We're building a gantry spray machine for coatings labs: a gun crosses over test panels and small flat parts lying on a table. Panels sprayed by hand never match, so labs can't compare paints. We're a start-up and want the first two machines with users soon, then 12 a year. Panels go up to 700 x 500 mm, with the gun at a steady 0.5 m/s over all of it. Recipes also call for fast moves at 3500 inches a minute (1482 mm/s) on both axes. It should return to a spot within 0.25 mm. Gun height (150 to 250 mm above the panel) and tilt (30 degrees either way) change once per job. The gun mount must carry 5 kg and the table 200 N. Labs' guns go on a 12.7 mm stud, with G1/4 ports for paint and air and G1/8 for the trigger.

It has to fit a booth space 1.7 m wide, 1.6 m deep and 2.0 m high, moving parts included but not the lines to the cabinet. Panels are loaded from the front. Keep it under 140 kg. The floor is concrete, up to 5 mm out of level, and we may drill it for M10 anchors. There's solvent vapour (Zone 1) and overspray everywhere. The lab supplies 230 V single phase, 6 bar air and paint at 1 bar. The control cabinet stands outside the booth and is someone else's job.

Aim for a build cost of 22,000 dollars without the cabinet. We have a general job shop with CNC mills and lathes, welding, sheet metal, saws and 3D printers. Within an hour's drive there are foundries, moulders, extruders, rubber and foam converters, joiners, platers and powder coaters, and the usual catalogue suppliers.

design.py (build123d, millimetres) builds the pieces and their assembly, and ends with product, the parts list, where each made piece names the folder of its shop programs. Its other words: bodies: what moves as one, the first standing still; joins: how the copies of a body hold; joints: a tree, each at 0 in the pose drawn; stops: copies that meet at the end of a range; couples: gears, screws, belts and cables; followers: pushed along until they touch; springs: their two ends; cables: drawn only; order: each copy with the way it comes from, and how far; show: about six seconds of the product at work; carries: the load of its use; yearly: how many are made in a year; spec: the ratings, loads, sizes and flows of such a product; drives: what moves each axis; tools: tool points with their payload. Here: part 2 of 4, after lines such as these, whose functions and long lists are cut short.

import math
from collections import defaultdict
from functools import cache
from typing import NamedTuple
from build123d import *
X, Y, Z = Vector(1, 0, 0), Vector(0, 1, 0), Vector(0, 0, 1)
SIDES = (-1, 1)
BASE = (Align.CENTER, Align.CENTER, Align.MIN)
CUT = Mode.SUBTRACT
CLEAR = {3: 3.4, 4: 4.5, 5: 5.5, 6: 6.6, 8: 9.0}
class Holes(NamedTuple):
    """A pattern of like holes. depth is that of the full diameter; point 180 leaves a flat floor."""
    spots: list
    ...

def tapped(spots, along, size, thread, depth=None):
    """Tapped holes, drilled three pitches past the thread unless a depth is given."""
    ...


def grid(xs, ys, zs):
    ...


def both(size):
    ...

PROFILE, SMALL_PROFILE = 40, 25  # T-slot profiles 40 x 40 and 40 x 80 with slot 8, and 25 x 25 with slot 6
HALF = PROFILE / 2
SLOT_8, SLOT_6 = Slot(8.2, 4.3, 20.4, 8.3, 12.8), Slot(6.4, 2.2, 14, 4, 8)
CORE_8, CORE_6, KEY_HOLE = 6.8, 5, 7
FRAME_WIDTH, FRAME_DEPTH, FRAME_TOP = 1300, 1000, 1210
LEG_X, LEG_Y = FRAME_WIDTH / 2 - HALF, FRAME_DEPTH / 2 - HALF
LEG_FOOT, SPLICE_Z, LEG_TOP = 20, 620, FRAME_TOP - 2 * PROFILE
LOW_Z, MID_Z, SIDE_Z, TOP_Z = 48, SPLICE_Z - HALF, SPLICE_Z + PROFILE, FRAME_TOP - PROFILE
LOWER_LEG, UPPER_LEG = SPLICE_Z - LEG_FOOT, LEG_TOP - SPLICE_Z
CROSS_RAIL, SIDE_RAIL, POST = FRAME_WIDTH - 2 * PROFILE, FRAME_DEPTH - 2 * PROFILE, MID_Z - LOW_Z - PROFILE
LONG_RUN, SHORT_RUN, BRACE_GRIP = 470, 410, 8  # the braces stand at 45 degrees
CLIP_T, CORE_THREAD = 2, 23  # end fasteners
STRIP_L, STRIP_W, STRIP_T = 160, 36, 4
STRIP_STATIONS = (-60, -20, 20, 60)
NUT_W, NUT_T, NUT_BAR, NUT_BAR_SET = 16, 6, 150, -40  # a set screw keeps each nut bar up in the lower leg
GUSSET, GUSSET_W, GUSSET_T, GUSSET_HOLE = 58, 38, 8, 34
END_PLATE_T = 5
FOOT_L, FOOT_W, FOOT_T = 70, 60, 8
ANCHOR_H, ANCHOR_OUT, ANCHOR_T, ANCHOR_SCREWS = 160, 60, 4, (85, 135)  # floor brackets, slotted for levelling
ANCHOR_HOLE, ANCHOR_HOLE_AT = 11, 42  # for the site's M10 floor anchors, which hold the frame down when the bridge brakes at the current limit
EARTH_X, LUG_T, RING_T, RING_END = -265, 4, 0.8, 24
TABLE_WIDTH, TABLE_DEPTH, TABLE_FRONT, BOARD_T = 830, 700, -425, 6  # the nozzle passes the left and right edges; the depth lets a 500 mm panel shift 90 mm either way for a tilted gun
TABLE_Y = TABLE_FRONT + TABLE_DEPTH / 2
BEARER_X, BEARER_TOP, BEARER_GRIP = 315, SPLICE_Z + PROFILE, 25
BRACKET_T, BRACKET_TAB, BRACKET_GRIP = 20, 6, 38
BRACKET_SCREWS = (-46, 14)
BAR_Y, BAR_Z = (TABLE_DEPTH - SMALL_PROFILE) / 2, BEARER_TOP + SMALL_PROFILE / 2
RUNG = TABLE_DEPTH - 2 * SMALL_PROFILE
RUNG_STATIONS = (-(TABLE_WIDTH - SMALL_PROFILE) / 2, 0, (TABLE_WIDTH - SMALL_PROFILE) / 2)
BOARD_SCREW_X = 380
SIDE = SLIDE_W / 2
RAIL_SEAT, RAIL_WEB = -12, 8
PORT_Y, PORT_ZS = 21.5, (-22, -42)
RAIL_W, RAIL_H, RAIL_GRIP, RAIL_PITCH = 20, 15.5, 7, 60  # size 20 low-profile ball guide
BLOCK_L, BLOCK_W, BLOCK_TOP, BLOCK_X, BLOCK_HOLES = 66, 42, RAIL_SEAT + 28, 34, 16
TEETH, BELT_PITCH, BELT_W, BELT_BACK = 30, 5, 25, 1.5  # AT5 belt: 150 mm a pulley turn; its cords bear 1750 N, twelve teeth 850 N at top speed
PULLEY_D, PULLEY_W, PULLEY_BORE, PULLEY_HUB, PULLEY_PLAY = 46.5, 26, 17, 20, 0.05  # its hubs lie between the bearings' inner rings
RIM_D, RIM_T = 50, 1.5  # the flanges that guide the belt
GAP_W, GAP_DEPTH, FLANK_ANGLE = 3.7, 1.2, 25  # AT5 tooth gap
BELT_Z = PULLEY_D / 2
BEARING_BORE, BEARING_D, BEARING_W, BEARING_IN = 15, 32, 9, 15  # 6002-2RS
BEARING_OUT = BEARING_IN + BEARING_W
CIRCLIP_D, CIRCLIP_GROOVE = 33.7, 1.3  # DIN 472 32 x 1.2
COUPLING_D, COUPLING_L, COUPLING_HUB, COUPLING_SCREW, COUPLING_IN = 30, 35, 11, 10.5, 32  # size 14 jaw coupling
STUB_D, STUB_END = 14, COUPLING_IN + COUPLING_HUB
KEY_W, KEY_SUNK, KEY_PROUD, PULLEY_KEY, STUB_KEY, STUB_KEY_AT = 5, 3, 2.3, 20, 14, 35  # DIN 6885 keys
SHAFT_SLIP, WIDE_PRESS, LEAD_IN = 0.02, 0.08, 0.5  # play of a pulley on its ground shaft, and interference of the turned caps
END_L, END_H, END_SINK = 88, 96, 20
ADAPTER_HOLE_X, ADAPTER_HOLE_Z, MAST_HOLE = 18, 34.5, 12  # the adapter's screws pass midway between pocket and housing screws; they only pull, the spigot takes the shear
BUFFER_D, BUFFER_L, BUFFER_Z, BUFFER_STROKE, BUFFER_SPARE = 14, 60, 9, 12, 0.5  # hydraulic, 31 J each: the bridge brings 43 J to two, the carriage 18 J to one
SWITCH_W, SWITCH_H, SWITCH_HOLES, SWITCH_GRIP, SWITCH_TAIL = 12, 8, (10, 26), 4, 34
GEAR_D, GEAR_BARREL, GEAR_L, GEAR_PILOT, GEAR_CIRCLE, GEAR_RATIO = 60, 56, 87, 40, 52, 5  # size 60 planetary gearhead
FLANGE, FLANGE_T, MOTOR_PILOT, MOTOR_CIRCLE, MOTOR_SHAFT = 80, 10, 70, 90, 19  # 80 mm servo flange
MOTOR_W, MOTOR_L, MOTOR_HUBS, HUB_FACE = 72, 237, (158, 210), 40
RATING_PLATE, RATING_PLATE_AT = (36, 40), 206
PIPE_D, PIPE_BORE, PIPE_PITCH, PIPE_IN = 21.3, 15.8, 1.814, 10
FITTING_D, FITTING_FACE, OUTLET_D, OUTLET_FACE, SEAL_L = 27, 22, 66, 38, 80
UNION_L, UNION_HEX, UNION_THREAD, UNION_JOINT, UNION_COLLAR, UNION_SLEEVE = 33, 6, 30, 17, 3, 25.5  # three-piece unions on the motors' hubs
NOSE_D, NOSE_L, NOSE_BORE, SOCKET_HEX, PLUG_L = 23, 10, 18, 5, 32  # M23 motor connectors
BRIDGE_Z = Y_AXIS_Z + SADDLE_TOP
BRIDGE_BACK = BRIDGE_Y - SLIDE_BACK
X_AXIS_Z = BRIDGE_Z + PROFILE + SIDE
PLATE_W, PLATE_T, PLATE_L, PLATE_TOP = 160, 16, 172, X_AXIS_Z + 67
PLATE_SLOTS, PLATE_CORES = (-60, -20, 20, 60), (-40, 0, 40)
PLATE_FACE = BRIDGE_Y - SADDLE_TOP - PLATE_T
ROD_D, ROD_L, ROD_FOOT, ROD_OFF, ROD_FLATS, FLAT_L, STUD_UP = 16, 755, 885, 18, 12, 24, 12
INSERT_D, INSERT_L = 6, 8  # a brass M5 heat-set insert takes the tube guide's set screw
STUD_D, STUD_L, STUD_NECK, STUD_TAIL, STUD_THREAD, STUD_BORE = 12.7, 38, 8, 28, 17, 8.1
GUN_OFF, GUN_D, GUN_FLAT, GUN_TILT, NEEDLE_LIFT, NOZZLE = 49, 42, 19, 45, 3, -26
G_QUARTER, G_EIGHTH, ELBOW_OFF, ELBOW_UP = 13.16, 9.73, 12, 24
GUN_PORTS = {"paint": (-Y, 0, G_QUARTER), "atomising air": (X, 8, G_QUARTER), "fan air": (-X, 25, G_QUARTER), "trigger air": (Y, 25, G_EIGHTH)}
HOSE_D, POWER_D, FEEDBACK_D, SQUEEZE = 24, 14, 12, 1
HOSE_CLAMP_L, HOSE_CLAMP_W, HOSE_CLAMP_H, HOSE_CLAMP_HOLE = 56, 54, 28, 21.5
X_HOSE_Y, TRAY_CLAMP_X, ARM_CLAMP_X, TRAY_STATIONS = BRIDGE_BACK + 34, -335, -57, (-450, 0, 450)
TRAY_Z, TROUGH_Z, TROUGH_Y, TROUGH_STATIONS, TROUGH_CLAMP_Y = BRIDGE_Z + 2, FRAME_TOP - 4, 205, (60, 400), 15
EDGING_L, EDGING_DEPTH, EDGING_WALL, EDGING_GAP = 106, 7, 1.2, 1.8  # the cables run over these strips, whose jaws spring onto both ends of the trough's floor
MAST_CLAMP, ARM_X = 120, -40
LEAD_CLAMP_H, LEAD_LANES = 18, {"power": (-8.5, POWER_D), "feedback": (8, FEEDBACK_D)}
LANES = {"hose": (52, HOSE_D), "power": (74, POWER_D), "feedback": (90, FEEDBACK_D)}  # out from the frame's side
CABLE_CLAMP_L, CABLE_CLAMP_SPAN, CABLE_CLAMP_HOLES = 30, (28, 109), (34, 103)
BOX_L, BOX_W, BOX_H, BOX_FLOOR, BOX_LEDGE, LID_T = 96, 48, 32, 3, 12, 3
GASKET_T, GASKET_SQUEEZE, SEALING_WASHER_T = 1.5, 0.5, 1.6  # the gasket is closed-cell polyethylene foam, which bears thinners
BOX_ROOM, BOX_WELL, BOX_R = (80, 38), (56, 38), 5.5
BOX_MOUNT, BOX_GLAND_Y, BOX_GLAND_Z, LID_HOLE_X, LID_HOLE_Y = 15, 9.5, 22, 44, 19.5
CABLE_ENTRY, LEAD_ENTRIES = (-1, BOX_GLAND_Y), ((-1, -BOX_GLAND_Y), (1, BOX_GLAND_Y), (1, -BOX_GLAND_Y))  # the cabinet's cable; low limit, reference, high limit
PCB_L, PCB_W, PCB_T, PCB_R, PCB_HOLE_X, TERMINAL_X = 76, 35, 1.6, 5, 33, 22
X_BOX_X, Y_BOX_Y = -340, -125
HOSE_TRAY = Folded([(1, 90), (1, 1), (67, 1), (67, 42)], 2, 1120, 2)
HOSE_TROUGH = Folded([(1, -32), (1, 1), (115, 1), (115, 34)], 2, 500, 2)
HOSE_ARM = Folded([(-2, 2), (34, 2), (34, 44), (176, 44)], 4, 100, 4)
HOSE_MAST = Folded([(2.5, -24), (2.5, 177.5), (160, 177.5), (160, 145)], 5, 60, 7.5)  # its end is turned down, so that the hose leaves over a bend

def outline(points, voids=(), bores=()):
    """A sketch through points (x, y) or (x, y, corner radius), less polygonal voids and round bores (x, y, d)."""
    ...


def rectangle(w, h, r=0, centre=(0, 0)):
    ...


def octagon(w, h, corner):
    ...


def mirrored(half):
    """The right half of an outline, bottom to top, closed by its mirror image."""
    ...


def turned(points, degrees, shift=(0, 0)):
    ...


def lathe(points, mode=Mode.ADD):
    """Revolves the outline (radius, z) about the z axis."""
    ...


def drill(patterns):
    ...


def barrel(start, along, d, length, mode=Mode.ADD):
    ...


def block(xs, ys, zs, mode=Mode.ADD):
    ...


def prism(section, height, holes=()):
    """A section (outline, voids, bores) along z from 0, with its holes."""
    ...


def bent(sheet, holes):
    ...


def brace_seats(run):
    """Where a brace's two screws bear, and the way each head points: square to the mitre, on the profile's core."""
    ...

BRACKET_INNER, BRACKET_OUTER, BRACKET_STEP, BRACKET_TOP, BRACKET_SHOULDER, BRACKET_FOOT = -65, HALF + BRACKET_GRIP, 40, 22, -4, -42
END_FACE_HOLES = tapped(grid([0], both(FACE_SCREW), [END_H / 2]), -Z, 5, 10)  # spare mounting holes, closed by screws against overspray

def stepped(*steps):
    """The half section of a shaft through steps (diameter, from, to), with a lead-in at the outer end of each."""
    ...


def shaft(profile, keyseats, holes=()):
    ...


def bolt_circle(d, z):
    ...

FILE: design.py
# ================================================================ hose ways and junction boxes
def sheet_holes(spots, along, d, sheet):
    return Holes(spots, along, d, sheet.t, point=180)


TRAY_ZS = (BRIDGE_Z + HALF - TRAY_Z, X_AXIS_Z - TRAY_Z)
TRAY_SPOTS = grid([0], [-x for x in TRAY_STATIONS], TRAY_ZS)
TRAY_HOLES = [
    sheet_holes(TRAY_SPOTS + grid([0], [y - X_BOX_X for y in both(BOX_MOUNT)], TRAY_ZS[1:]), X, CLEAR[6], HOSE_TRAY),
    sheet_holes(grid([HOSE_TRAY.path[-1][0] - 1], [-x for x in TRAY_STATIONS], TRAY_ZS[:1]), X, 14, HOSE_TRAY),
    sheet_holes(grid([X_HOSE_Y - BRIDGE_BACK + y for y in both(HOSE_CLAMP_HOLE)], [-TRAY_CLAMP_X], [0]), Z, CLEAR[5], HOSE_TRAY),
]
TROUGH_SPOTS = grid([0], [TROUGH_Y - y for y in TROUGH_STATIONS], [TOP_Z + HALF - TROUGH_Z])
TROUGH_HOLES = [
    sheet_holes(TROUGH_SPOTS, X, CLEAR[6], HOSE_TROUGH),
    sheet_holes(grid(CABLE_CLAMP_HOLES, [TROUGH_Y - TROUGH_CLAMP_Y], [0]), Z, CLEAR[5], HOSE_TROUGH),
]
ARM_SHELF, MAST_SHELF = HOSE_ARM.path[-1][1] + HOSE_ARM.t / 2, HOSE_MAST.path[1][1] + HOSE_MAST.t / 2
ARM_SPOTS = grid([PLATE_T / 2], [ARM_X - x for x in PLATE_CORES[:2]], [0])
ARM_HOLES = [
    sheet_holes(ARM_SPOTS, Z, CLEAR[6], HOSE_ARM),
    sheet_holes(grid([X_HOSE_Y - PLATE_FACE + y for y in both(HOSE_CLAMP_HOLE)], [ARM_X - ARM_CLAMP_X], [ARM_SHELF]), -Z, CLEAR[5], HOSE_ARM),
]
MAST_HOLES = [
    sheet_holes(grid([0], [0], both(MAST_HOLE)), X, CLEAR[5], HOSE_MAST),
    sheet_holes(grid([MAST_CLAMP], both(HOSE_CLAMP_HOLE), [MAST_SHELF]), -Z, CLEAR[5], HOSE_MAST),
]


@cache
def make_hose_tray():
    """The X hose rolls in it; its back also ties the X housing to the bridge support."""
    return bent(HOSE_TRAY, TRAY_HOLES)


@cache
def make_hose_trough():
    return bent(HOSE_TROUGH, TROUGH_HOLES)


@cache
def make_hose_arm():
    return bent(HOSE_ARM, ARM_HOLES)


@cache
def make_hose_mast():
    return bent(HOSE_MAST, MAST_HOLES)


class Comb(NamedTuple):
    """A clamp that squeezes hoses and cables down on what it stands on: its length along them, its span across, its height, its notches (place, size) and screws."""
    length: float
    span: tuple
    height: float
    notches: list
    screws: tuple
    holes: list

    @property
    def edge(self):
        return rectangle(self.length, self.span[1] - self.span[0], 2, (0, sum(self.span) / 2))


HOSE_SCREWS = both(HOSE_CLAMP_HOLE)
HOSE_CLAMP = Comb(HOSE_CLAMP_L, both(HOSE_CLAMP_W / 2), HOSE_CLAMP_H, [(0, HOSE_D)], HOSE_SCREWS, [
    tapped(grid([0], HOSE_SCREWS, [0]), Z, 5, 12, HOSE_CLAMP_H + 0.5), tapped(grid([0], HOSE_SCREWS, [HOSE_CLAMP_H]), -Z, 5, 10)])  # the upper threads take a lead clamp
CABLE_CLAMP = Comb(CABLE_CLAMP_L, CABLE_CLAMP_SPAN, HOSE_CLAMP_H, list(LANES.values()), CABLE_CLAMP_HOLES, [tapped(grid([0], CABLE_CLAMP_HOLES, [0]), Z, 5, 12)])
LEAD_CLAMP = Comb(CABLE_CLAMP_L, HOSE_CLAMP.span, LEAD_CLAMP_H, list(LEAD_LANES.values()), HOSE_SCREWS, [Holes(grid([0], HOSE_SCREWS, [0]), Z, CLEAR[5], LEAD_CLAMP_H + 0.5)])


def comb(clamp):
    with BuildPart() as piece:
        extrude(outline(clamp.edge), clamp.height, dir=Z)
        for y, d in clamp.notches:
            block(both(clamp.length / 2), (y - d / 2, y + d / 2), (0, d - SQUEEZE), CUT)
        drill(clamp.holes)
    return piece.part


@cache
def make_hose_clamp():
    return comb(HOSE_CLAMP)


@cache
def make_cable_clamp():
    return comb(CABLE_CLAMP)


@cache
def make_lead_clamp():
    """Takes the pull of the X motor's two moving cables off their plugs."""
    return comb(LEAD_CLAMP)


BOX_OUTLINE, BOX_WINDOW = rectangle(BOX_L, BOX_W, 3), rectangle(*BOX_ROOM, BOX_R)
LID_SPOTS = grid(both(LID_HOLE_X), both(LID_HOLE_Y), [BOX_H])
BOX_TOP_HOLES = [
    Holes(grid(both(BOX_MOUNT), [0], [BOX_FLOOR]), -Z, CLEAR[6], BOX_FLOOR + 0.5),
    tapped(grid(both(PCB_HOLE_X), [0], [BOX_LEDGE]), -Z, 3, 6),
    tapped(LID_SPOTS, -Z, 3, 7.5),
]
BOX_GLAND_HOLES = [tapped(grid([end * BOX_L / 2], both(BOX_GLAND_Y), [BOX_GLAND_Z]), -X * end, 12, (BOX_L - BOX_ROOM[0]) / 2 + 4) for end in SIDES]  # M12 x 1.5
LID_SHAPE = (BOX_OUTLINE, [], [(x, y, CLEAR[3]) for x, y, _ in LID_SPOTS])
PCB_SHAPE = (rectangle(PCB_L, PCB_W, PCB_R), [], [(x, 0, 3.2) for x in both(PCB_HOLE_X)])


@cache
def make_junction_box():
    with BuildPart() as piece:
        extrude(outline(BOX_OUTLINE), BOX_H, dir=Z)
        for room, floor in ((BOX_ROOM, BOX_LEDGE), (BOX_WELL, BOX_FLOOR)):
            extrude(Plane.XY.offset(floor) * outline(rectangle(*room, BOX_R)), BOX_H, dir=Z, mode=CUT)
        drill([*BOX_TOP_HOLES, *BOX_GLAND_HOLES])
    return piece.part


@cache
def make_box_lid():
    return prism(LID_SHAPE, LID_T)


@cache
def make_box_gasket():
    with BuildPart() as piece:
        extrude(outline(*LID_SHAPE), GASKET_T, dir=Z)
        extrude(outline(BOX_WINDOW), GASKET_T, dir=Z, mode=CUT)
    return piece.part


@cache
def make_switch_board():
    """Joins one axis's three switches to one screened cable. It has only terminals, so that it stores no energy in the intrinsically safe circuit."""
    return prism(PCB_SHAPE, PCB_T)


# ================================================================ bought parts
CAP_HEAD = {3: (5.5, 2.5), 5: (8.5, 4), 6: (10, 5), 8: (13, 6)}  # head and key
BUTTON_HEAD = {3: (5.7, 2), 4: (7.6, 2.5), 5: (9.5, 3), 6: (10.5, 4), 8: (14, 5)}


def socket(z, key, depth):
    with BuildSketch(Plane.XY.offset(z)) as hexagon:
        RegularPolygon(key / 2, 6, major_radius=False)
    extrude(hexagon.sketch, depth, dir=-Z, mode=CUT)


@cache
def make_screw(name):
    """A screw by its standard's name, such as ISO4762 M5x16."""
    standard, size = name.split()
    d, length = map(int, size[1:].split("x"))
    tip = [(0, -length), (d / 2 - 0.4, -length), (d / 2, 0.4 - length)]
    with BuildPart() as piece:
        if standard == "ISO4762":
            head, key = CAP_HEAD[d]
            lathe(tip + [(d / 2, 0), (head / 2, 0), (head / 2, 0.9 * d), (0.45 * head, d), (0, d)])
            socket(d, key, 0.55 * d)
        elif standard == "ISO7380":
            head, key = BUTTON_HEAD[d]
            lathe(tip + [(d / 2, 0), (head / 2, 0), (head / 2, 0.08 * d), (0.42 * head, 0.3 * d), (0.24 * head, 0.55 * d), (0, 0.55 * d)])
            socket(0.55 * d, key, 0.33 * d)
        elif standard == "ISO10642":
            lathe(tip + [(d / 2, -0.62 * d), (1.12 * d, 0), (0, 0)])
            socket(0, BUTTON_HEAD[d][1], 0.44 * d)
        else:
            lathe(tip + [(d / 2, 0), (0, 0)])
            socket(0, d / 2, 0.45 * d)
    return piece.part


@cache
def make_nut(height, collar=0):
    """An M8 nut, with the collar of a nylon insert if it has one."""
    with BuildPart() as piece:
        with BuildSketch():
            RegularPolygon(6.5, 6, major_radius=False)
        extrude(amount=height)
        if collar:
            barrel((0, 0, height), Z, 12, collar)
        barrel((0, 0, 0), Z, 8, height + collar, CUT)
    return piece.part


@cache
def make_ring(bore, d, height):
    """A washer, a bearing's ring, a spring or a pipe nipple."""
    with BuildPart() as piece:
        Cylinder(d / 2, height, align=BASE)
        Cylinder(bore / 2, height, align=BASE, mode=CUT)
    return piece.part


@cache
def make_guide_insert():
    """Its knurls are left plain"""
    return shaft([(2.5, -INSERT_L), (INSERT_D / 2, -INSERT_L), (INSERT_D / 2, 0), (2.5, 0)], [])


@cache
def make_pin(d, length):
    return shaft(stepped((d, 0, length)), [])


@cache
def make_slot_nut(size, width=NUT_W, height=NUT_T, length=22, ball=2.2):
    """In slot 8 its sprung ball bears on the floor, so that it stays where it is put; the ball is drawn as part of it"""
    with BuildPart() as piece:
        extrude(Plane.YZ * outline(mirrored([(width / 2 - height / 3, -height), (width / 2, -height / 2), (width / 2, 0)])), length / 2, both=True)
        if ball:
            with Locations((length / 3, 0, SLOT_8.lip - SLOT_8.depth + ball)):
                Sphere(ball)
        barrel((0, 0, 0), -Z, size, height, CUT)
    return piece.part


@cache
def make_floor_bracket():
    """Stands on the floor beside a leg, over the edge of the foot plate; +x points away from the leg."""
    heel, under = FOOT_L / 2 - HALF + 2, FOOT_T + 4
    cheek = [(0, under), (heel, under), (heel, 0), (ANCHOR_OUT, 0), (ANCHOR_OUT, 2 * ANCHOR_T), (2 * ANCHOR_T, ANCHOR_H), (0, ANCHOR_H)]
    with BuildPart() as piece:
        extrude(Plane.XZ * outline(cheek), HALF, both=True)
        block((ANCHOR_T, ANCHOR_OUT), both(HALF - ANCHOR_T), (ANCHOR_T, ANCHOR_H), CUT)
        with BuildSketch(Plane.YZ) as slots:
            with Locations(*[(0, z) for z in ANCHOR_SCREWS]):
                SlotCenterToCenter(12, CLEAR[8], rotation=90)
        extrude(slots.sketch, ANCHOR_T, dir=X, mode=CUT)
        barrel((ANCHOR_HOLE_AT, 0, 0), Z, ANCHOR_HOLE, ANCHOR_T, CUT)
    return piece.part


@cache
def make_edge_strip():
    """A channel with a round nose that grips a sheet's edge, which lies along y; +x points away from the sheet."""
    outer = EDGING_GAP / 2 + EDGING_WALL
    section = [(-EDGING_DEPTH, -outer, 0.5), (EDGING_WALL, -outer, 2), (EDGING_WALL, outer, 2), (-EDGING_DEPTH, outer, 0.5)]
    with BuildPart() as piece:
        extrude(Plane.XZ * outline(section), EDGING_L / 2, both=True)
        block((-EDGING_DEPTH, 0), both(EDGING_L / 2), both(EDGING_GAP / 2), CUT)
    return piece.part


@cache
def make_end_clip():
    return prism((rectangle(28, 19), [], [(0, 0, 8.4)]), CLIP_T)


@cache
def make_gusset():
    with BuildPart() as piece:
        extrude(Plane.XZ * outline([(0, 0), (GUSSET, 0), (GUSSET, GUSSET_T / 2), (GUSSET_T / 2, GUSSET), (0, GUSSET)]), GUSSET_W / 2, both=True)
        block((GUSSET_T, GUSSET), both(GUSSET_W / 2 - 4), (GUSSET_T, GUSSET), CUT)
        barrel((GUSSET_HOLE, 0, 0), Z, CLEAR[8], GUSSET_T, CUT)
        barrel((0, 0, GUSSET_HOLE), X, CLEAR[8], GUSSET_T, CUT)
    return piece.part


@cache
def make_profile_cap():
    """Its ribbed stem is a plain pin"""
    with BuildPart() as piece:
        extrude(outline(rectangle(PROFILE, PROFILE, 4)), 3, dir=Z)
        barrel((0, 0, 0), -Z, CORE_8 + 0.08, 10)
    return piece.part


@cache
def make_earth_lug():
    with BuildPart() as piece:
        extrude(outline(rectangle(30, 20, 4, (4, 0)), [], [(0, 0, 8.4)]), LUG_T, dir=Z)
        block((10, 19), both(6), (LUG_T, 14))
        barrel((19, 0, 9), -X, 4, 8, CUT)
    return piece.part


def rail_half(play=0.0):
    side = RAIL_W / 2 + play
    return [(side, 0), (side, 6.5), (side - 2, 8.5), (side - 2, 10.5 - play), (side, 12.5 - play), (side, RAIL_H + play)]


@cache
def make_guide_rail(slide):
    with BuildPart() as piece:
        extrude(Plane.YZ * outline(mirrored(rail_half())), slide.rail / 2, both=True)
        spots = grid(slide.rail_holes, [0], [RAIL_H])
        drill([Holes(spots, -Z, 9.5, RAIL_H - RAIL_GRIP, point=180), Holes(spots, -Z, 6, RAIL_H, point=180)])
    return piece.part


BLOCK_THREADS = Holes(grid(both(BLOCK_HOLES), both(BLOCK_HOLES), [BLOCK_TOP - RAIL_SEAT]), -Z, 5, 8, point=180)


@cache
def make_ball_block():
    top = BLOCK_TOP - RAIL_SEAT
    with BuildPart() as piece:
        block(both(24), both(BLOCK_W / 2), (6, top))
        block(both(BLOCK_L / 2), both(BLOCK_W / 2 - 1), (6, top - 1))  # end seals and wipers
        extrude(Plane.YZ * outline(mirrored(rail_half(0.04))), BLOCK_L / 2, both=True, mode=CUT)
        drill([BLOCK_THREADS])
    return piece.part


@cache
def make_belt(slide):
    """The belt's back, as a closed loop without its teeth; its two ends lie in the belt holders"""
    with BuildPart() as piece:
        with BuildSketch(Plane.XZ):
            SlotCenterToCenter(2 * slide.pulley, PULLEY_D + 2 * BELT_BACK)
            SlotCenterToCenter(2 * slide.pulley, PULLEY_D, mode=CUT)
        extrude(amount=BELT_W / 2, both=True)
    return piece.part


def pulley_tooth():
    """One gap about the +x axis, and the crown of the tooth after it."""
    rim = math.sqrt(BELT_Z ** 2 - (GAP_W / 2) ** 2)
    flank = [(BELT_Z - GAP_DEPTH, GAP_W / 2 - GAP_DEPTH * math.tan(math.radians(FLANK_ANGLE))), (rim, GAP_W / 2)]
    return [(x, -y) for x, y in flank[::-1]] + flank + turned([(BELT_Z, 0)], 180 / TEETH)


PULLEY_SET_THREAD = Holes([(0, BELT_Z, 0)], -Y, 5, BELT_Z - PULLEY_BORE / 2 + 1, point=180)


@cache
def make_pulley():
    """A stock flanged pulley, keyed on its +x side; its set screw takes up the key's play."""
    bore, face, end = PULLEY_BORE / 2, PULLEY_W / 2, BEARING_IN - PULLEY_PLAY
    with BuildPart() as piece:
        extrude(outline([p for k in range(TEETH) for p in turned(pulley_tooth(), 360 * k / TEETH)]), face, both=True)
        for side in SIDES:
            rim = [(0, face), (RIM_D / 2 - LEAD_IN, face), (RIM_D / 2, face + LEAD_IN), (RIM_D / 2, face + RIM_T), (PULLEY_HUB / 2, face + RIM_T), (PULLEY_HUB / 2, end), (0, end)]
            lathe([(r, side * z) for r, z in rim])
        lathe([(0, -end), (bore + LEAD_IN, -end), (bore, LEAD_IN - end), (bore, end - LEAD_IN), (bore + LEAD_IN, end), (0, end)], CUT)
        block((0, bore + KEY_PROUD), both(KEY_W / 2), both(end), CUT)
        drill([PULLEY_SET_THREAD])
    return piece.part


@cache
def make_circlip():
    with BuildPart() as piece:
        with BuildSketch():
            Circle(CIRCLIP_D / 2)
            with Locations((-0.6, 0)):
                Circle(13.6, mode=CUT)
            with Locations((-15, 0)):
                Rectangle(8, 8, mode=CUT)
        extrude(amount=1.2)
    return piece.part


@cache
def make_key(length):
    with BuildPart() as piece:
        with BuildSketch():
            SlotOverall(length, KEY_W)
        extrude(amount=KEY_W)
    return piece.part


BUTTON_D, BUTTON_T, BUFFER_ROD, BUFFER_PISTON, BUFFER_GUIDE = 8, 3, 4, (9, 6), 12


@cache
def make_buffer():
    """A shock absorber's threaded case; its rod comes out toward +z."""
    r, way_in = BUFFER_D / 2, BUFFER_STROKE + BUFFER_SPARE
    recess, rod, room, floor = BUTTON_D / 2 + 0.1, BUFFER_ROD / 2 + 0.03, BUFFER_PISTON[0] / 2 + 0.03, -BUFFER_GUIDE - BUFFER_PISTON[1] - way_in
    with BuildPart() as piece:
        lathe([(0, -BUFFER_L), (r - LEAD_IN, -BUFFER_L), (r, LEAD_IN - BUFFER_L), (r, -LEAD_IN), (r - LEAD_IN, 0), (recess, 0), (recess, -BUTTON_T - BUFFER_SPARE),
               (rod, -BUTTON_T - BUFFER_SPARE), (rod, -BUFFER_GUIDE), (room, -BUFFER_GUIDE), (room, floor), (0, floor)])
        for side in SIDES:  # spanner flats
            block((side * (r - 1), side * r), both(r), (-BUFFER_L, 6 - BUFFER_L), CUT)
    return piece.part


@cache
def make_buffer_rod():
    """Button, rod and piston, as the return spring leaves them."""
    piston, thick = BUFFER_PISTON
    return shaft([(0, -BUFFER_GUIDE - thick), (piston / 2, -BUFFER_GUIDE - thick), (piston / 2, -BUFFER_GUIDE), (BUFFER_ROD / 2, -BUFFER_GUIDE), (BUFFER_ROD / 2, BUFFER_STROKE - BUTTON_T),
                  (BUTTON_D / 2, BUFFER_STROKE - BUTTON_T), (BUTTON_D / 2, BUFFER_STROKE), (0, BUFFER_STROKE)], [])


@cache
def make_switch():
    with BuildPart() as piece:
        block((-SWITCH_W / 2, SWITCH_TAIL), both(SWITCH_W / 2), (0, SWITCH_H))
        spots = grid(SWITCH_HOLES, [0], [SWITCH_H])
        drill([Holes(spots, -Z, 6, SWITCH_H - SWITCH_GRIP, point=180), Holes(spots, -Z, 3.2, SWITCH_H, point=180)])
    return piece.part


@cache
def make_coupling():
    """Two keyed clamp hubs; the jaws and the spider between them are one plain ring"""
    r, bore = COUPLING_D / 2, STUB_D / 2
    with BuildPart() as piece:
        lathe([(bore, 0), (r, 0), (r, COUPLING_HUB), (r - 1, COUPLING_HUB), (r - 1, COUPLING_L - COUPLING_HUB), (r, COUPLING_L - COUPLING_HUB), (r, COUPLING_L), (bore, COUPLING_L)])
        block((0, bore + KEY_PROUD), both(KEY_W / 2), (0, COUPLING_L), CUT)
        for z in (COUPLING_HUB / 2, COUPLING_L - COUPLING_HUB / 2):
            barrel((-COUPLING_SCREW, 4, z), Y, 6, r, CUT)
    return piece.part


GEAR_FRONT_THREADS = Holes(bolt_circle(GEAR_CIRCLE, 0), Z, 5, 12, point=180)
GEAR_BACK_THREADS = Holes(bolt_circle(MOTOR_CIRCLE, GEAR_L), -Z, 5, 12, point=180)


@cache
def make_gearhead_case():
    r = GEAR_D / 2
    with BuildPart() as piece:
        lathe([(0, -3), (GEAR_PILOT / 2 - LEAD_IN, -3), (GEAR_PILOT / 2, -2.5), (GEAR_PILOT / 2, 0), (r + 1, 0), (r + 1, 18), (r, 19), (r, 36), (r + 2, 37), (r + 2, GEAR_BARREL), (0, GEAR_BARREL)])
        extrude(Plane.XY.offset(GEAR_BARREL) * outline(rectangle(FLANGE, FLANGE, 6)), GEAR_L - GEAR_BARREL, dir=Z)
        lathe([(0, -3), (8.53, -3), (8.53, 19.95), (23, 19.95), (23, 40.05), (6.03, 40.05), (6.03, 45.95), (20, 45.95), (20, GEAR_L - 4), (MOTOR_PILOT / 2, GEAR_L - 4), (MOTOR_PILOT / 2, GEAR_L), (0, GEAR_L)], CUT)
        drill([GEAR_FRONT_THREADS, GEAR_BACK_THREADS, Holes([(0, FLANGE / 2, 72)], -Y, 9, 22, point=180)])
    return piece.part


@cache
def make_gearhead_output():
    """Planet carrier and keyed output shaft."""
    with BuildPart() as piece:
        lathe([(0, -28), (STUB_D / 2 - LEAD_IN, -28), (STUB_D / 2, -27.5), (STUB_D / 2, -4), (8.5, -4), (8.5, 20), (22, 20), (22, 40), (6.5, 40), (6.5, 28), (0, 28)])
        block((0, STUB_D / 2 + 2), both(KEY_W / 2), (-25, -7))
    return piece.part


@cache
def make_gearhead_input():
    """Sun shaft and the clamp hub that takes the motor's shaft."""
    return shaft([(0, 29), (6, 29), (6, 46), (17, 46), (17, GEAR_L - 6), (MOTOR_SHAFT / 2, GEAR_L - 6), (MOTOR_SHAFT / 2, 50), (0, 50)], [])


MOTOR_HUB_THREADS = Holes(grid([0], [HUB_FACE], MOTOR_HUBS), -Y, PIPE_D, PIPE_IN + 2, point=180)
ROTOR_SPAN, ROTOR_D, TERMINAL_TOP = (30, 134), 38, 26


@cache
def make_motor_case():
    """Flameproof case with the stator, an encoder room at the rear, a rating plate and two conduit hubs."""
    with BuildPart() as piece:
        barrel((0, 0, 0), -Z, MOTOR_PILOT, 3)
        extrude(outline(rectangle(FLANGE, FLANGE, 6)), FLANGE_T, dir=Z)
        extrude(outline(octagon(MOTOR_W - 2, MOTOR_W - 2, 15)), MOTOR_L, dir=Z)
        for start, end in ((FLANGE_T, 26), (137, 182), (184, MOTOR_L - 4)):  # end shields and encoder cover
            extrude(Plane.XY.offset(start) * outline(octagon(MOTOR_W, MOTOR_W, 16)), end - start, dir=Z)
        for z in MOTOR_HUBS:
            extrude(Plane((0, MOTOR_W / 2, z), z_dir=Y) * outline(rectangle(38, 38, 5)), HUB_FACE - MOTOR_W / 2, dir=Y)
            barrel((0, HUB_FACE, z), -Y, PIPE_BORE, HUB_FACE - 24, CUT)
        extrude(Plane((-MOTOR_W / 2, 0, RATING_PLATE_AT), x_dir=Y, z_dir=-X) * outline(rectangle(*RATING_PLATE, 2)), 1, dir=-X)
        shaft_r, rotor_r = MOTOR_SHAFT / 2 + 0.03, ROTOR_D / 2 + 0.5
        lathe([(0, -3), (shaft_r, -3), (shaft_r, ROTOR_SPAN[0] - 0.05), (rotor_r, ROTOR_SPAN[0] - 0.05), (rotor_r, ROTOR_SPAN[1] + 0.05), (shaft_r, ROTOR_SPAN[1] + 0.05),
               (shaft_r, 146), (29, 146), (29, MOTOR_L - 10), (0, MOTOR_L - 10)], CUT)
        for z in MOTOR_HUBS:  # a terminal strip under each hub
            block(both(22), (TERMINAL_TOP - 5, TERMINAL_TOP), (z - 6, z + 6))
        drill([MOTOR_HUB_THREADS, Holes(bolt_circle(MOTOR_CIRCLE, 0), Z, CLEAR[5], FLANGE_T, point=180)])
    return piece.part


@cache
def make_motor_rotor():
    """Shaft, magnets and the encoder's disc."""
    r = MOTOR_SHAFT / 2
    return shaft([(0, -35), (r - LEAD_IN, -35), (r, -34.5), (r, ROTOR_SPAN[0]), (ROTOR_D / 2, ROTOR_SPAN[0]), (ROTOR_D / 2, ROTOR_SPAN[1]), (r, ROTOR_SPAN[1]),
                  (r, 150), (4, 150), (4, 194), (20, 194), (20, 196), (0, 196)], [])


ELBOW_PORTS, TEE_PORTS = (-Z, X), (-Z, X, -X)
SOCKET_DEPTH = 13


@cache
def make_fitting(tee):
    """A conduit elbow or tee."""
    ports = TEE_PORTS if tee else ELBOW_PORTS
    with BuildPart() as piece:
        if not tee:
            Sphere(FITTING_D / 2 + 0.5, rotation=(90, 0, 0))
        for way in ports:
            barrel((0, 0, 0), way, FITTING_D - (way == -Z), FITTING_FACE)
            barrel(way * FITTING_FACE, -way, FITTING_D + 3, 5)
        Box(18, 18, 18, mode=CUT)
        for way in ports:
            barrel(way * FITTING_FACE, -way, PIPE_D, SOCKET_DEPTH, CUT)
    return piece.part


def hex_prism(across, start, end):
    with BuildSketch(Plane.XY.offset(start)) as sketch:
        RegularPolygon(across / 2, 6, major_radius=False)
    extrude(sketch.sketch, end - start, dir=Z)


UNION_NUT_Z, UNION_LIP = UNION_HEX + 2, UNION_JOINT + UNION_COLLAR


@cache
def make_union_end():
    """Screws into a motor's hub, whose face is at z = 0."""
    with BuildPart() as piece:
        hex_prism(UNION_THREAD + 2, 0, UNION_HEX)
        barrel((0, 0, 0), -Z, PIPE_D, PIPE_IN)
        barrel((0, 0, UNION_HEX), Z, UNION_THREAD, UNION_JOINT - UNION_HEX)
        barrel((0, 0, -PIPE_IN), Z, PIPE_BORE, PIPE_IN + UNION_JOINT, CUT)
    return piece.part


@cache
def make_union_sleeve():
    """Screws onto the nipple; the nut draws its collar down on the union's end."""
    collar, sleeve, seat = UNION_THREAD / 2 - 1, UNION_SLEEVE / 2, UNION_L - SOCKET_DEPTH
    return shaft([(PIPE_BORE / 2, UNION_JOINT), (collar, UNION_JOINT), (collar, UNION_LIP), (sleeve, UNION_LIP), (sleeve, UNION_L), (PIPE_D / 2, UNION_L), (PIPE_D / 2, seat), (PIPE_BORE / 2, seat)], [])


@cache
def make_union_nut():
    with BuildPart() as piece:
        hex_prism(UNION_THREAD + 6, UNION_NUT_Z, UNION_LIP + 6)
        barrel((0, 0, UNION_NUT_Z), Z, UNION_THREAD, UNION_LIP - UNION_NUT_Z, CUT)
        barrel((0, 0, UNION_NUT_Z), Z, UNION_SLEEVE + 0.2, UNION_L, CUT)
    return piece.part


OUTLET_PORTS, OUTLET_H, COVER_THREAD = (X, -X, -Y), 18, 50


@cache
def make_outlet_box():
    with BuildPart() as piece:
        lathe([(0, -OUTLET_H), (OUTLET_D / 2 - 3, -OUTLET_H), (OUTLET_D / 2, 3 - OUTLET_H), (OUTLET_D / 2, OUTLET_H), (0, OUTLET_H)])
        for way in OUTLET_PORTS:
            barrel(way * OUTLET_FACE, -way, FITTING_D + 2, 12)
            barrel(way * OUTLET_FACE, -way, PIPE_D, 20, CUT)
        barrel((0, 0, OUTLET_H), -Z, COVER_THREAD, 2 * OUTLET_H - 4, CUT)
    return piece.part


@cache
def make_outlet_cover():
    r = OUTLET_D / 2 + 2
    with BuildPart() as piece:
        lathe([(21, -6), (COVER_THREAD / 2, -6), (COVER_THREAD / 2, 0), (r, 0), (r, 5), (r - 3, 8), (r - 12, 10), (0, 10), (0, 5), (21, 5)])
        for y in both(12):  # lugs for a bar
            block(both(6), (y - 2, y + 2), (9, 13))
    return piece.part


@cache
def make_seal_fitting():
    """The leads are potted in it through the plug on its side."""
    r = FITTING_D / 2 + 1
    with BuildPart() as piece:
        lathe([(0, 0), (r, 0), (r, 14), (r + 2.5, 22), (r + 2.5, SEAL_L - 22), (r, SEAL_L - 14), (r, SEAL_L), (0, SEAL_L)])
        barrel((0, 0, SEAL_L / 2), X, 26, 21)
        block((21, 24), both(5), (SEAL_L / 2 - 5, SEAL_L / 2 + 5))
        barrel((0, 0, 0), Z, PIPE_D, SEAL_L, CUT)
    return piece.part


@cache
def make_gland(thread, stem, across, length, bore):
    with BuildPart() as piece:
        with BuildSketch():
            RegularPolygon(across / 2, 6, major_radius=False)
        extrude(amount=0.2 * length)
        lathe([(0, -stem), (thread / 2, -stem), (thread / 2, 0.3 * length), (across / 2 + 0.8, 0.3 * length), (across / 2 + 0.8, 0.75 * length), (0.4 * across, length), (0, length)])
        barrel((0, 0, -stem), Z, bore, stem + length, CUT)
    return piece.part


@cache
def make_motor_socket(key_turn):
    """Screws into the sealing fitting. Power and feedback sockets have their keyways at different angles, so that the plugs can't be swapped."""
    with BuildPart() as piece:
        with BuildSketch():
            RegularPolygon(12, 6, major_radius=False)
        extrude(amount=SOCKET_HEX)
        lathe([(0, -PIPE_IN), (PIPE_D / 2, -PIPE_IN), (PIPE_D / 2, SOCKET_HEX), (NOSE_D / 2, SOCKET_HEX), (NOSE_D / 2, SOCKET_HEX + NOSE_L), (0, SOCKET_HEX + NOSE_L)])
        barrel((0, 0, SOCKET_HEX), Z, NOSE_BORE, NOSE_L, CUT)
        barrel((0, 0, -PIPE_IN), Z, 12, PIPE_IN, CUT)
        barrel((*turned([(NOSE_BORE / 2, 0)], key_turn)[0], SOCKET_HEX), Z, 3, NOSE_L, CUT)
    return piece.part


@cache
def make_motor_plug(key_turn, lead):
    """Coupling nut, keyed insert and cable grip."""
    insert, nut = NOSE_BORE / 2 - 0.1, NOSE_D / 2 + 2
    with BuildPart() as piece:
        lathe([(0, 0), (insert, 0), (insert, NOSE_L), (NOSE_D / 2, NOSE_L), (NOSE_D / 2, 0), (nut, 0), (nut, 15), (11, 16), (11, PLUG_L - 5), (lead / 2 + 1.5, PLUG_L), (0, PLUG_L)])
        barrel((*turned([(NOSE_BORE / 2, 0)], key_turn)[0], 0), Z, 2.8, NOSE_L)
        barrel((0, 0, PLUG_L), -Z, lead, PLUG_L - NOSE_L - 4, CUT)
    return piece.part


# The gun's own origin is where the stud's axis crosses the needle
GUN_NOSE, GUN_BACK, PISTON_D, PISTON_Z, PISTON_T, SPRING_TOP, PORT_DEPTH = -13, 40, 22, 35, 6, 60, 8
GUN_SCREW_X = -12

@cache
def make_gun_body():
    with BuildPart() as piece:
        r = GUN_D / 2
        lathe([(0, GUN_NOSE), (r - 3, GUN_NOSE), (r, GUN_NOSE + 4), (r, GUN_BACK - 5), (r - 5, GUN_BACK), (0, GUN_BACK)])
        Box(2 * GUN_FLAT, 2 * GUN_FLAT, 4 * GUN_BACK, mode=Mode.INTERSECT)
        for way, z, d in GUN_PORTS.values():
            barrel(way * GUN_FLAT + Z * z, -way, d, PORT_DEPTH + 1, CUT)
        barrel((-GUN_FLAT, 0, 0), X, STUD_D, ROD_FLATS / 2 + STUD_L - GUN_OFF + GUN_FLAT, CUT)
        barrel((GUN_SCREW_X, 0, 0), Y, 5, r, CUT)
        lathe([(0, GUN_NOSE), (3, GUN_NOSE), (3, 6), (1.53, 6), (1.53, PISTON_Z - 2), (PISTON_D / 2 + 0.03, PISTON_Z - 2), (PISTON_D / 2 + 0.03, GUN_BACK), (0, GUN_BACK)], CUT)
        for start, way, length in (
            ((0, 0, 0), -Y, 12),  # paint, to the needle
            ((7, 0, 8), X, 5), ((8, 0, 9), -Z, 23),  # atomising air, to the cap's inner ring
            ((-10, 0, 25), -Y, 11), ((-10, -10.4, 26), -Z, 40),  # fan air, to the cap's outer ring
            ((0, 7, 25), Y, 5), ((0, 8, 24), Z, 10),  # trigger air, under the piston
        ):
            barrel(start, way, 2.6, length, CUT)
    return piece.part


@cache
def make_gun_bonnet():
    """Spring housing and flow knob, whose stem limits the needle's lift."""
    stem = PISTON_Z + PISTON_T + NEEDLE_LIFT
    with BuildPart() as piece:
        lathe([(PISTON_D / 2 + 0.03, GUN_BACK), (15, GUN_BACK), (15, 58), (12, 64), (5, 64), (5, 67), (8, 67), (8, 75), (7, 76), (0, 76), (0, stem), (3, stem), (3, SPRING_TOP), (PISTON_D / 2 + 0.03, SPRING_TOP)])
        barrel((0, 0, 54), Y, 1.5, 16, CUT)  # vent
    return piece.part


@cache
def make_air_cap():
    """Retaining ring, fluid tip and air cap with two horns; the fan is wide across the line of the horns."""
    with BuildPart() as piece:
        lathe([(0.6, NOZZLE), (7, NOZZLE), (13, -22), (17, -21), (17, GUN_NOSE), (3, GUN_NOSE), (3, -19), (1.5, -21), (0.6, -24)])
        for y in both(12.5):
            block(both(3.5), (y - 3, y + 3), (NOZZLE - 4, -20))
            barrel((0, y * 1.08, GUN_NOSE), -Z, 1.6, 16, CUT)
            barrel((0, y * 1.08, NOZZLE - 2), -Y * y, 1.2, 5, CUT)
        for inner, outer in ((6.5, 9.5), (12.5, 15.5)):
            lathe([(inner, GUN_NOSE - 3), (outer, GUN_NOSE - 3), (outer, GUN_NOSE), (inner, GUN_NOSE)], CUT)
        for side in SIDES:
            barrel((side * 8, 0, GUN_NOSE - 2), Vector(-side * 6, 0, -11), 1.2, 14, CUT)
    return piece.part


@cache
def make_gun_needle():
    return shaft([(0, -24), (0.6, -24), (1.5, -21), (1.5, PISTON_Z), (PISTON_D / 2, PISTON_Z), (PISTON_D / 2, PISTON_Z + PISTON_T), (0, PISTON_Z + PISTON_T)], [])


@cache
def make_ring_terminal():
    """An M8 crimp ring; its barrel points to +x."""
    with BuildPart() as piece:
        extrude(outline(rectangle(20, 14, 6, (3, 0)), [], [(0, 0, 8.4)]), RING_T, dir=Z)
        barrel((12, 0, 2.7), X, 5.2, 12)
        barrel((RING_END, 0, 2.7), -X, 3, 9, CUT)
    return piece.part


@cache
def make_tube_elbow(thread, tube):
    """A swivel elbow; its thread points to -z and its tube to +x."""
    with BuildPart() as piece:
        lathe([(0, -PORT_DEPTH), (thread / 2, -PORT_DEPTH), (thread / 2, 0), (thread / 2 + 1.5, 0), (thread / 2 + 1.5, 4), (5, 4), (5, ELBOW_OFF), (0, ELBOW_OFF)])
        barrel((-6, 0, ELBOW_OFF), X, tube + 6, ELBOW_UP + 6)
        barrel((ELBOW_UP, 0, ELBOW_OFF), -X, tube, 12, CUT)
        barrel((ELBOW_UP, 0, ELBOW_OFF), -X, tube - 2, ELBOW_UP + 3, CUT)
        barrel((0, 0, ELBOW_OFF), -Z, tube - 2.4, ELBOW_OFF + PORT_DEPTH, CUT)
    return piece.part


# ================================================================ where each copy stands, and in which order it goes on
# Screws with a short grip are bought with a locking patch on the thread; the other screws and the buffers on the slides, the bridge and the carriage go in with medium threadlocker.
places = defaultdict(list)
bodies = defaultdict(list, frame=[])
order, joins, joints, couples, followers, stops, drives = [], [], [], [], [], [], []


def at(origin, z=Z, x=None):
    return Location(Plane(origin, x_dir=x, z_dir=z))


def point(frame, x=0, y=0, z=0):
    return (frame * Pos(x, y, z)).position


def way(frame, direction=Z):
    return point(frame, *direction) - frame.position


def numbers(vector):
    return [round(v, 4) + 0 for v in vector]


def place(piece, spot, body="frame"):
    places[piece].append(spot)
    bodies[body].append(name := f"{piece}-{len(places[piece])}")
    return name


def put(copies, source=None, travel=60):
    step = {"put": [copies] if isinstance(copies, str) else list(copies)}
    return step if source is None else {**step, "from": numbers(source), "travel": travel}


def bench(name, steps):
    """Builds a group aside."""
    order.append({"group": name, "steps": steps})
    return "@" + name


def screw_in(name, seats, body="frame", travel=40):
    """Like screws on parallel seats."""
    return put([place(name, seat, body) for seat in seats], way(seats[0]), int(name.split("x")[-1]) + travel)


def screw_on_washer(name, washer, thick, seats, body="frame"):
    """Each screw takes its washer on the bench."""
    steps = []
    for seat in seats:
        screw = place(name, seat * Pos(0, 0, thick), body)
        length = int(name.split("x")[-1])
        steps.append(put(bench(f"{screw} with washer", [put(screw), put(place(washer, seat, body), -way(seat), length + 5)]), way(seat), length + 40))
    return steps


def nuts_under(size, seats, grip, body="frame", small=False):
    """A slot nut under each seat; the seat's x runs along the slot."""
    lip = (SLOT_6 if small else SLOT_8).lip
    return [place(f"Slot nut M{size}", seat * Pos(0, 0, -grip - lip), body) for seat in seats]


def end_fasteners(profile, length, ends=(0, 1), cores=(0,)):
    """A screw and a clip in each core; the clips then slide along the slot of the profile that it meets."""
    steps = []
    for end in ends:
        for y in cores:
            face = profile * at((0, y, end * length), Z * (2 * end - 1), X)
            clip, screw = place("End clip", face * Pos(0, 0, SLOT_8.lip)), place("ISO7380 M8x25", face * Pos(0, 0, SLOT_8.lip + CLIP_T))
            steps += [put(bench(f"fastener with {clip}", [put(clip), put(screw, way(face), 35)]), way(face), 30)]
    return steps


def with_fasteners(piece, profile, length, **where):
    name = place(piece, profile)
    return bench(f"{name} with fasteners", [put(name), *end_fasteners(profile, length, **where)])


def brace_at(piece, run, corner, inward):
    """A brace under the corner of a leg and a rail: its copy, and the seats of its lower and upper screw."""
    spot = at(Vector(corner) + (inward - Z) * run / 2, inward + Z, inward - Z)
    return place(piece, spot), [spot * at(seat, up, Y.cross(up)) for seat, up in brace_seats(run)]


def junction_box(spot, grip, body):
    """A sealed box with its board, glands, gasket and lid on a slot: its nuts, and the steps that mount it."""
    seats, lid = [spot * Pos(x, 0, BOX_FLOOR) for x in both(BOX_MOUNT)], spot * Pos(0, 0, BOX_H + GASKET_T - GASKET_SQUEEZE)
    box = place("Junction box", spot, body)
    glands = [put([place("Cable gland" if (end, y) == CABLE_ENTRY else "Switch gland", spot * at((end * BOX_L / 2, y, BOX_GLAND_Z), X * end, Z), body) for y in both(BOX_GLAND_Y)], way(spot, X * end), 20)
              for end in SIDES]
    return nuts_under(6, seats, BOX_FLOOR + grip, body), [
        put(bench(f"{box} with glands", [put(box), *glands]), way(spot)),
        *screw_on_washer("ISO7380 M6x16", "Sealing washer", SEALING_WASHER_T, seats, body),
        put(place("Switch board", spot * Pos(0, 0, BOX_LEDGE), body), way(spot)),
        screw_in("ISO7380 M3x6", [spot * Pos(x, 0, BOX_LEDGE + PCB_T) for x in both(PCB_HOLE_X)], body),
        put(place("Box gasket", spot * Pos(0, 0, BOX_H), body), way(spot)),
        put(place("Box lid", lid, body), way(spot)),
        screw_in("ISO7380 M3x10", [lid * Pos(x, y, LID_T) for x, y, _ in LID_SPOTS], body),
    ]


def clamp_on(piece, clamp, spot, sheet, body):
    """A hose clamp on a sheet, screwed from below."""
    return [put(place(piece, spot, body), way(spot)), screw_in("ISO7380 M5x12", [spot * at((0, y, -sheet.t), -Z) for y in clamp.screws], body)]


def sheet_with_clamp(piece, sheet, spot, clamp_spot, body, clamp_piece="Hose clamp", clamp=HOSE_CLAMP, edges=()):
    """edges: where an edge strip is pushed on."""
    name, strips = place(piece, spot, body), [place("Edge strip", edge, body) for edge in edges]
    joins.extend([strip, name, "clamp"] for strip in strips)
    edging = [put(strip, way(edge, X), 20) for strip, edge in zip(strips, edges)]
    return bench(f"{name} with clamp", [put(name), *edging, *clamp_on(clamp_piece, clamp, clamp_spot, sheet, body)])


CORNERS = [(sx, sy) for sy in SIDES for sx in SIDES]
Y_BOX = at((-FRAME_WIDTH / 2, Y_BOX_Y, TOP_Z - HALF), -X, Y)
X_BOX = at((X_BOX_X, BRIDGE_BACK + HOSE_TRAY.t, X_AXIS_Z), Y, X)
EARTH = at((EARTH_X, -FRAME_DEPTH / 2, TOP_Z + HALF), -Y, Z)


def build_frame():
    """Gives the steps for the hose trough, which goes on after the bridge, and for the floor brackets, which go on last."""
    legs, anchor_nuts, anchoring = {}, [], []
    for sx, sy in CORNERS:
        foot, anchor = Pos(sx * LEG_X, sy * LEG_Y, 0), at((sx * FRAME_WIDTH / 2, sy * LEG_Y, 0), Z, X * sx)
        seats = [anchor * at((ANCHOR_T, 0, z), X, Z) for z in ANCHOR_SCREWS]
        legs[sx, sy] = bench(f"leg {len(legs) + 1}", [
            put(place("Foot plate", foot)),
            screw_in("ISO10642 M8x40", [foot * at((0, 0, 0), -Z)]),
            put(place("Thin nut", foot * Pos(0, 0, FOOT_T)), Z),
            put(place("Thin nut", foot * Pos(0, 0, LEG_FOOT - 4)), Z),
            put(place("Lower leg", foot * Pos(0, 0, LEG_FOOT)), Z),
        ])
        anchor_nuts.append(put(nuts_under(8, seats, ANCHOR_T), Z, SPLICE_Z))
        # A floor bracket covers the key hole of the bottom cross rail's fastener and keeps the foot from turning, so the frame is tightened and levelled first
        anchoring += [put(place("Floor bracket", anchor), X * sx), screw_in("ISO7380 M8x16", seats)]

    gussets = {(sx, sy): at((sx * CROSS_RAIL / 2, sy * LEG_Y, SPLICE_Z), Z, -X * sx) for sx, sy in CORNERS}
    gusset_seats = {c: (g * Pos(GUSSET_HOLE, 0, GUSSET_T), g * at((GUSSET_T, 0, GUSSET_HOLE), X, Z)) for c, g in gussets.items()}
    bearer_seats = {(sx, sy): Pos(sx * BEARER_X, sy * LEG_Y, SPLICE_Z + BEARER_GRIP) for sx, sy in CORNERS}
    for sy in SIDES:  # the front and rear panels are built flat; their legs slide on and take the braces' lower ends before a panel is lifted
        rails = [at((-CROSS_RAIL / 2, sy * LEG_Y, z), X, Z) for z in (LOW_Z, MID_Z)]
        post = with_fasteners("Post", at((0, sy * LEG_Y, LOW_Z + HALF), Z, X), POST)
        steps = [put(post), *[put(place("Cross rail", rail), X, CROSS_RAIL / 2 + 40) for rail in rails]]
        for sx in SIDES:
            name, seats = brace_at("Long brace", LONG_RUN, (sx * CROSS_RAIL / 2, sy * LEG_Y, MID_Z - HALF), -X * sx)
            lower, upper = nuts_under(6, seats, BRACE_GRIP)
            steps += [
                put([upper, *nuts_under(6, [bearer_seats[sx, sy]], BEARER_GRIP)], X * sx, LONG_RUN + 40),
                put(nuts_under(8, gusset_seats[sx, sy][:1], GUSSET_T), X * sx),
                put(name, Y), *[screw_in("ISO4762 M6x20", [seat]) for seat in seats], put(lower, X * sx, 20),
            ]
        steps += [step for rail in rails for step in end_fasteners(rail, CROSS_RAIL)]
        steps += [put(legs[sx, sy], -Z, SPLICE_Z) for sx in SIDES]
        order.append(put(bench("front panel" if sy < 0 else "rear panel", steps), Z))
    order.extend(anchor_nuts)  # they slide down the standing legs before the nut bars shut the slots

    for sx in SIDES:
        order.append(put(with_fasteners("Side rail", at((sx * LEG_X, -SIDE_RAIL / 2, LOW_Z), Y, Z), SIDE_RAIL), Z, SPLICE_Z))
        rail = at((sx * LEG_X, -SIDE_RAIL / 2, SIDE_Z), Y, Z)
        steps, upper_legs, after = [put(place("Side rail", rail))], [], []
        for sy in SIDES:
            name, seats = brace_at("Short brace", SHORT_RUN, (sx * LEG_X, sy * SIDE_RAIL / 2, SIDE_Z - HALF), -Y * sy)
            lower, upper = nuts_under(6, seats, BRACE_GRIP)
            order.append(put(lower, Z, SPLICE_Z))
            steps.append(put(upper, Y * sy, SHORT_RUN + 40))
            rail_seat, leg_seat = gusset_seats[sx, sy]
            upper_legs += [  # the gusset is screwed to the upper leg on the bench, flush with its end
                put(with_fasteners("Upper leg", Pos(sx * LEG_X, sy * LEG_Y, SPLICE_Z), UPPER_LEG, ends=[1]), Z, 80),
                put(nuts_under(8, [leg_seat], GUSSET_T), -Z), put(place("Gusset", gussets[sx, sy]), -X * sx), screw_in("ISO7380 M8x20", [leg_seat]),
            ]
            for out in (X * sx, Y * sy):  # a strip outside and a nut bar inside splice each leg on two faces
                face = at(Vector(sx * LEG_X, sy * LEG_Y, SPLICE_Z) + out * HALF, out, Z)
                order.append(put(place("Nut bar", face * at((-NUT_BAR / 2, 0, -SLOT_8.lip), X, Z)), Z, NUT_BAR))
                order.append(screw_in("ISO4026 M5x10", [face * Pos(NUT_BAR_SET, 0, 10 - SLOT_8.depth)]))
                after += [put(place("Joining strip", face), out), screw_in("ISO7380 M8x16", [face * Pos(x, 0, STRIP_T) for x in STRIP_STATIONS])]
            after += [put(name, X * sx), *[screw_in("ISO4762 M6x20", [seat]) for seat in seats], screw_in("ISO7380 M8x20", [rail_seat])]
        steps += end_fasteners(rail, SIDE_RAIL) + upper_legs
        order.append(put(bench("left upper side" if sx < 0 else "right upper side", steps), Z, NUT_BAR))
        order.extend(after)

    tops = {sy: at((-FRAME_WIDTH / 2, sy * LEG_Y, TOP_Z), X, Y) for sy in SIDES}
    order.extend(put(place("Top rail", top), X, FRAME_WIDTH + 20) for top in tops.values())
    order.append(put(nuts_under(8, [EARTH * Rot(0, 0, 90)], 0), -X, FRAME_WIDTH / 2))
    trough = at((-FRAME_WIDTH / 2, TROUGH_Y, TROUGH_Z), Z, -X)
    trough_seats = [trough * at((HOSE_TROUGH.t, y, z), X, Y) for _, y, z in TROUGH_SPOTS]
    box_nuts, box_steps = junction_box(Y_BOX, 0, "frame")
    for sx in SIDES:
        rail = at((sx * LEG_X, -SIDE_RAIL / 2, TOP_Z), Y, X)
        name = place("Top side rail", rail)
        loaded = [put(nuts_under(6, trough_seats, HOSE_TROUGH.t) + box_nuts, Y, SIDE_RAIL)] if sx < 0 else []
        order.append(put(bench(f"{name} with fasteners", [put(name), *loaded, *end_fasteners(rail, SIDE_RAIL, cores=both(HALF))]), X * sx))
        for sy in SIDES:
            end = at((sx * FRAME_WIDTH / 2, sy * LEG_Y, TOP_Z), X * sx, Y)
            order.extend([put(place("End plate", end), X * sx), screw_in("ISO7380 M8x16", [end * Pos(0, y, END_PLATE_T) for y in both(HALF)])])
    order.extend([put(place("Earth lug", EARTH), -Y), screw_in("ISO7380 M8x16", [EARTH * Pos(0, 0, LUG_T)]), *box_steps])
    clamp = at((-FRAME_WIDTH / 2, TROUGH_CLAMP_Y, TROUGH_Z + HOSE_TROUGH.t), Z, Y)
    floor = (HOSE_TROUGH.path[1][0] + HOSE_TROUGH.path[2][0]) / 2
    edges = [trough * at((floor, end * HOSE_TROUGH.width / 2, HOSE_TROUGH.t / 2), Z, Y * end) for end in SIDES]
    build_table(bearer_seats)
    return [put(sheet_with_clamp("Hose trough", HOSE_TROUGH, trough, clamp, "frame", "Cable clamp", CABLE_CLAMP, edges), -X), screw_in("ISO7380 M6x12", trough_seats)], anchoring


def build_table(bearer_seats):
    brackets = {(sx, sy): at((sx * BEARER_X, TABLE_Y + sy * (TABLE_DEPTH / 2 - BRACKET_T + BRACKET_TAB), BEARER_TOP), Y * sy, -X * sy) for sx, sy in CORNERS}
    hands = {(sx, sy): -sx * sy for sx, sy in CORNERS}
    side_seats = {c: b * at((hands[c] * BRACKET_OUTER, -HALF, BRACKET_T / 2), X * hands[c], Z) for c, b in brackets.items()}
    tab_seats = {c: [b * Pos(hands[c] * x, BAR_Z - BEARER_TOP, BRACKET_T) for x in BRACKET_SCREWS] for c, b in brackets.items()}
    board_seats = {(sx, sy): Pos(sx * BOARD_SCREW_X, TABLE_Y + sy * BAR_Y, BAR_Z + SMALL_PROFILE / 2 + BOARD_T) for sx, sy in CORNERS}
    for sx in SIDES:
        bearer = place("Bearer", at((sx * BEARER_X, -FRAME_DEPTH / 2, SPLICE_Z + HALF), Y, X))
        steps = [put(bearer), put(nuts_under(6, [side_seats[sx, sy] for sy in SIDES], BRACKET_GRIP), -Y, FRAME_DEPTH)]
        for sy in SIDES:
            cap = place("Profile cap", at((sx * BEARER_X, sy * FRAME_DEPTH / 2, SPLICE_Z + HALF), Y * sy, X))
            steps.append(put(cap, Y * sy, 20))
            joins.append([cap, bearer, "press"])
        order.extend([put(bench(f"{bearer} with caps", steps), Z), screw_in("ISO4762 M6x35", [bearer_seats[sx, sy] for sy in SIDES])])
    steps = [put(place("Table rung", at((x, TABLE_Y - RUNG / 2, BAR_Z), Y, X)) for x in RUNG_STATIONS)]
    for sy in SIDES:
        steps.append(put(place("Table bar", at((-TABLE_WIDTH / 2, TABLE_Y + sy * BAR_Y, BAR_Z), X, Y)), Y * sy))
        for sx in SIDES:
            steps.append(put(nuts_under(4, tab_seats[sx, sy], BRACKET_TAB, small=True) + nuts_under(4, [board_seats[sx, sy]], BOARD_T, small=True), X * sx, 180))
        steps.append(screw_in("ISO7380 M6x40", [at((x, TABLE_Y + sy * TABLE_DEPTH / 2, BAR_Z), Y * sy) for x in RUNG_STATIONS]))
        for sx in SIDES:
            piece = "Right table bracket" if hands[sx, sy] > 0 else "Left table bracket"
            steps += [put(place(piece, brackets[sx, sy]), Y * sy), screw_in("ISO7380 M4x12", tab_seats[sx, sy])]
    order.extend([put(bench("table frame", steps), Z), *[screw_in("ISO4762 M6x50", [seat]) for seat in side_seats.values()]])
    order.extend([put(place("Table board", Pos(0, TABLE_Y, BAR_Z + SMALL_PROFILE / 2)), Z), screw_in("ISO10642 M4x12", list(board_seats.values()))])


def hinge(name, on, spot, axis):
    if all(joint["name"] != name for joint in joints):
        joints.append({"name": name, "type": "hinge", "on": on, "moves": name, "at": numbers(spot), "axis": numbers(axis)})


def key_in(piece, spot, d, z, body):
    return place(piece, spot * at((d / 2 - KEY_SUNK, 0, z), X, Z), body)


def build_end(frame, slide, end, stub, body, spin, finish):
    """An end block with its pulley; stub is the side on which the shaft comes out, or 0 for an idler."""
    spot = frame * at((end * slide.pulley, 0, 0), Z, X * end)
    axle = frame * at((end * slide.pulley, 0, 0), Y * (stub or 1), Z)
    wheel = spot * at((0, 0, 0), -Y, Z)  # its set screw faces the pocket's mouth
    housing, pulley = place(finish, spot, body), place("Pulley", wheel, spin)
    spindle, key = place("Drive shaft" if stub else "Idler shaft", axle, spin), key_in("Pulley key", axle, PULLEY_BORE - SHAFT_SLIP, 0, spin)
    faces = {side: axle * at((0, 0, 0), Z * side, X) for side in SIDES}
    bearings = {side: [place("Bearing inner ring", face * Pos(0, 0, BEARING_IN), spin), place("Bearing outer ring", face * Pos(0, 0, BEARING_IN), body)] for side, face in faces.items()}
    # The first bearing is pressed against the shaft's shoulder on the bench; the shaft then slides through block and pulley, whose keyway shows in the open bore
    loaded = bench(f"{spindle} with key and bearing", [put(spindle), put(key, way(axle, X), 10), put(bearings[1], way(axle), 45)])
    steps = [put(housing), put(pulley, way(spot, -X), END_L), put(loaded, way(axle), 70), put(bearings[-1], -way(axle), 45)]
    for side, face in faces.items():
        clip = place("Circlip", face * Pos(0, 0, BEARING_OUT), body)
        steps.append(put(clip, way(face), 35))
        joins.extend([[bearings[side][0], spindle, "press"], [clip, housing, "snap"]])
        if stub and side > 0:
            stub_key = key_in("Stub key", axle, STUB_D, STUB_KEY_AT, spin)
            steps.append(put(stub_key, way(axle, X), 10))
            joins.append([stub_key, spindle, "press"])
        else:
            cap = place("Bore cap", face * Pos(0, 0, SIDE), body)
            steps.append(put(cap, way(face), 10))
            joins.append([cap, housing, "press"])
    steps += [
        screw_in("ISO4026 M5x10", [wheel * at((0, (PULLEY_BORE - SHAFT_SLIP) / 2 + 10, 0), Y)], spin),
        screw_in("ISO7380 M5x8", [spot * Pos(hole) for hole in END_FACE_HOLES.spots], body),
    ]
    hinge(spin, body, axle.position, way(frame, Y))
    seats = [spot * at((END_L / 2 - END_SINK, y, z), X) for y in both(PORT_Y) for z in PORT_ZS]
    return {"pulley": pulley, "shaft": spindle, "axle": axle, "block": spot, "steps": [put(bench(f"{housing} with pulley", steps), way(spot, X)), screw_in("ISO4762 M5x80", seats, body)]}
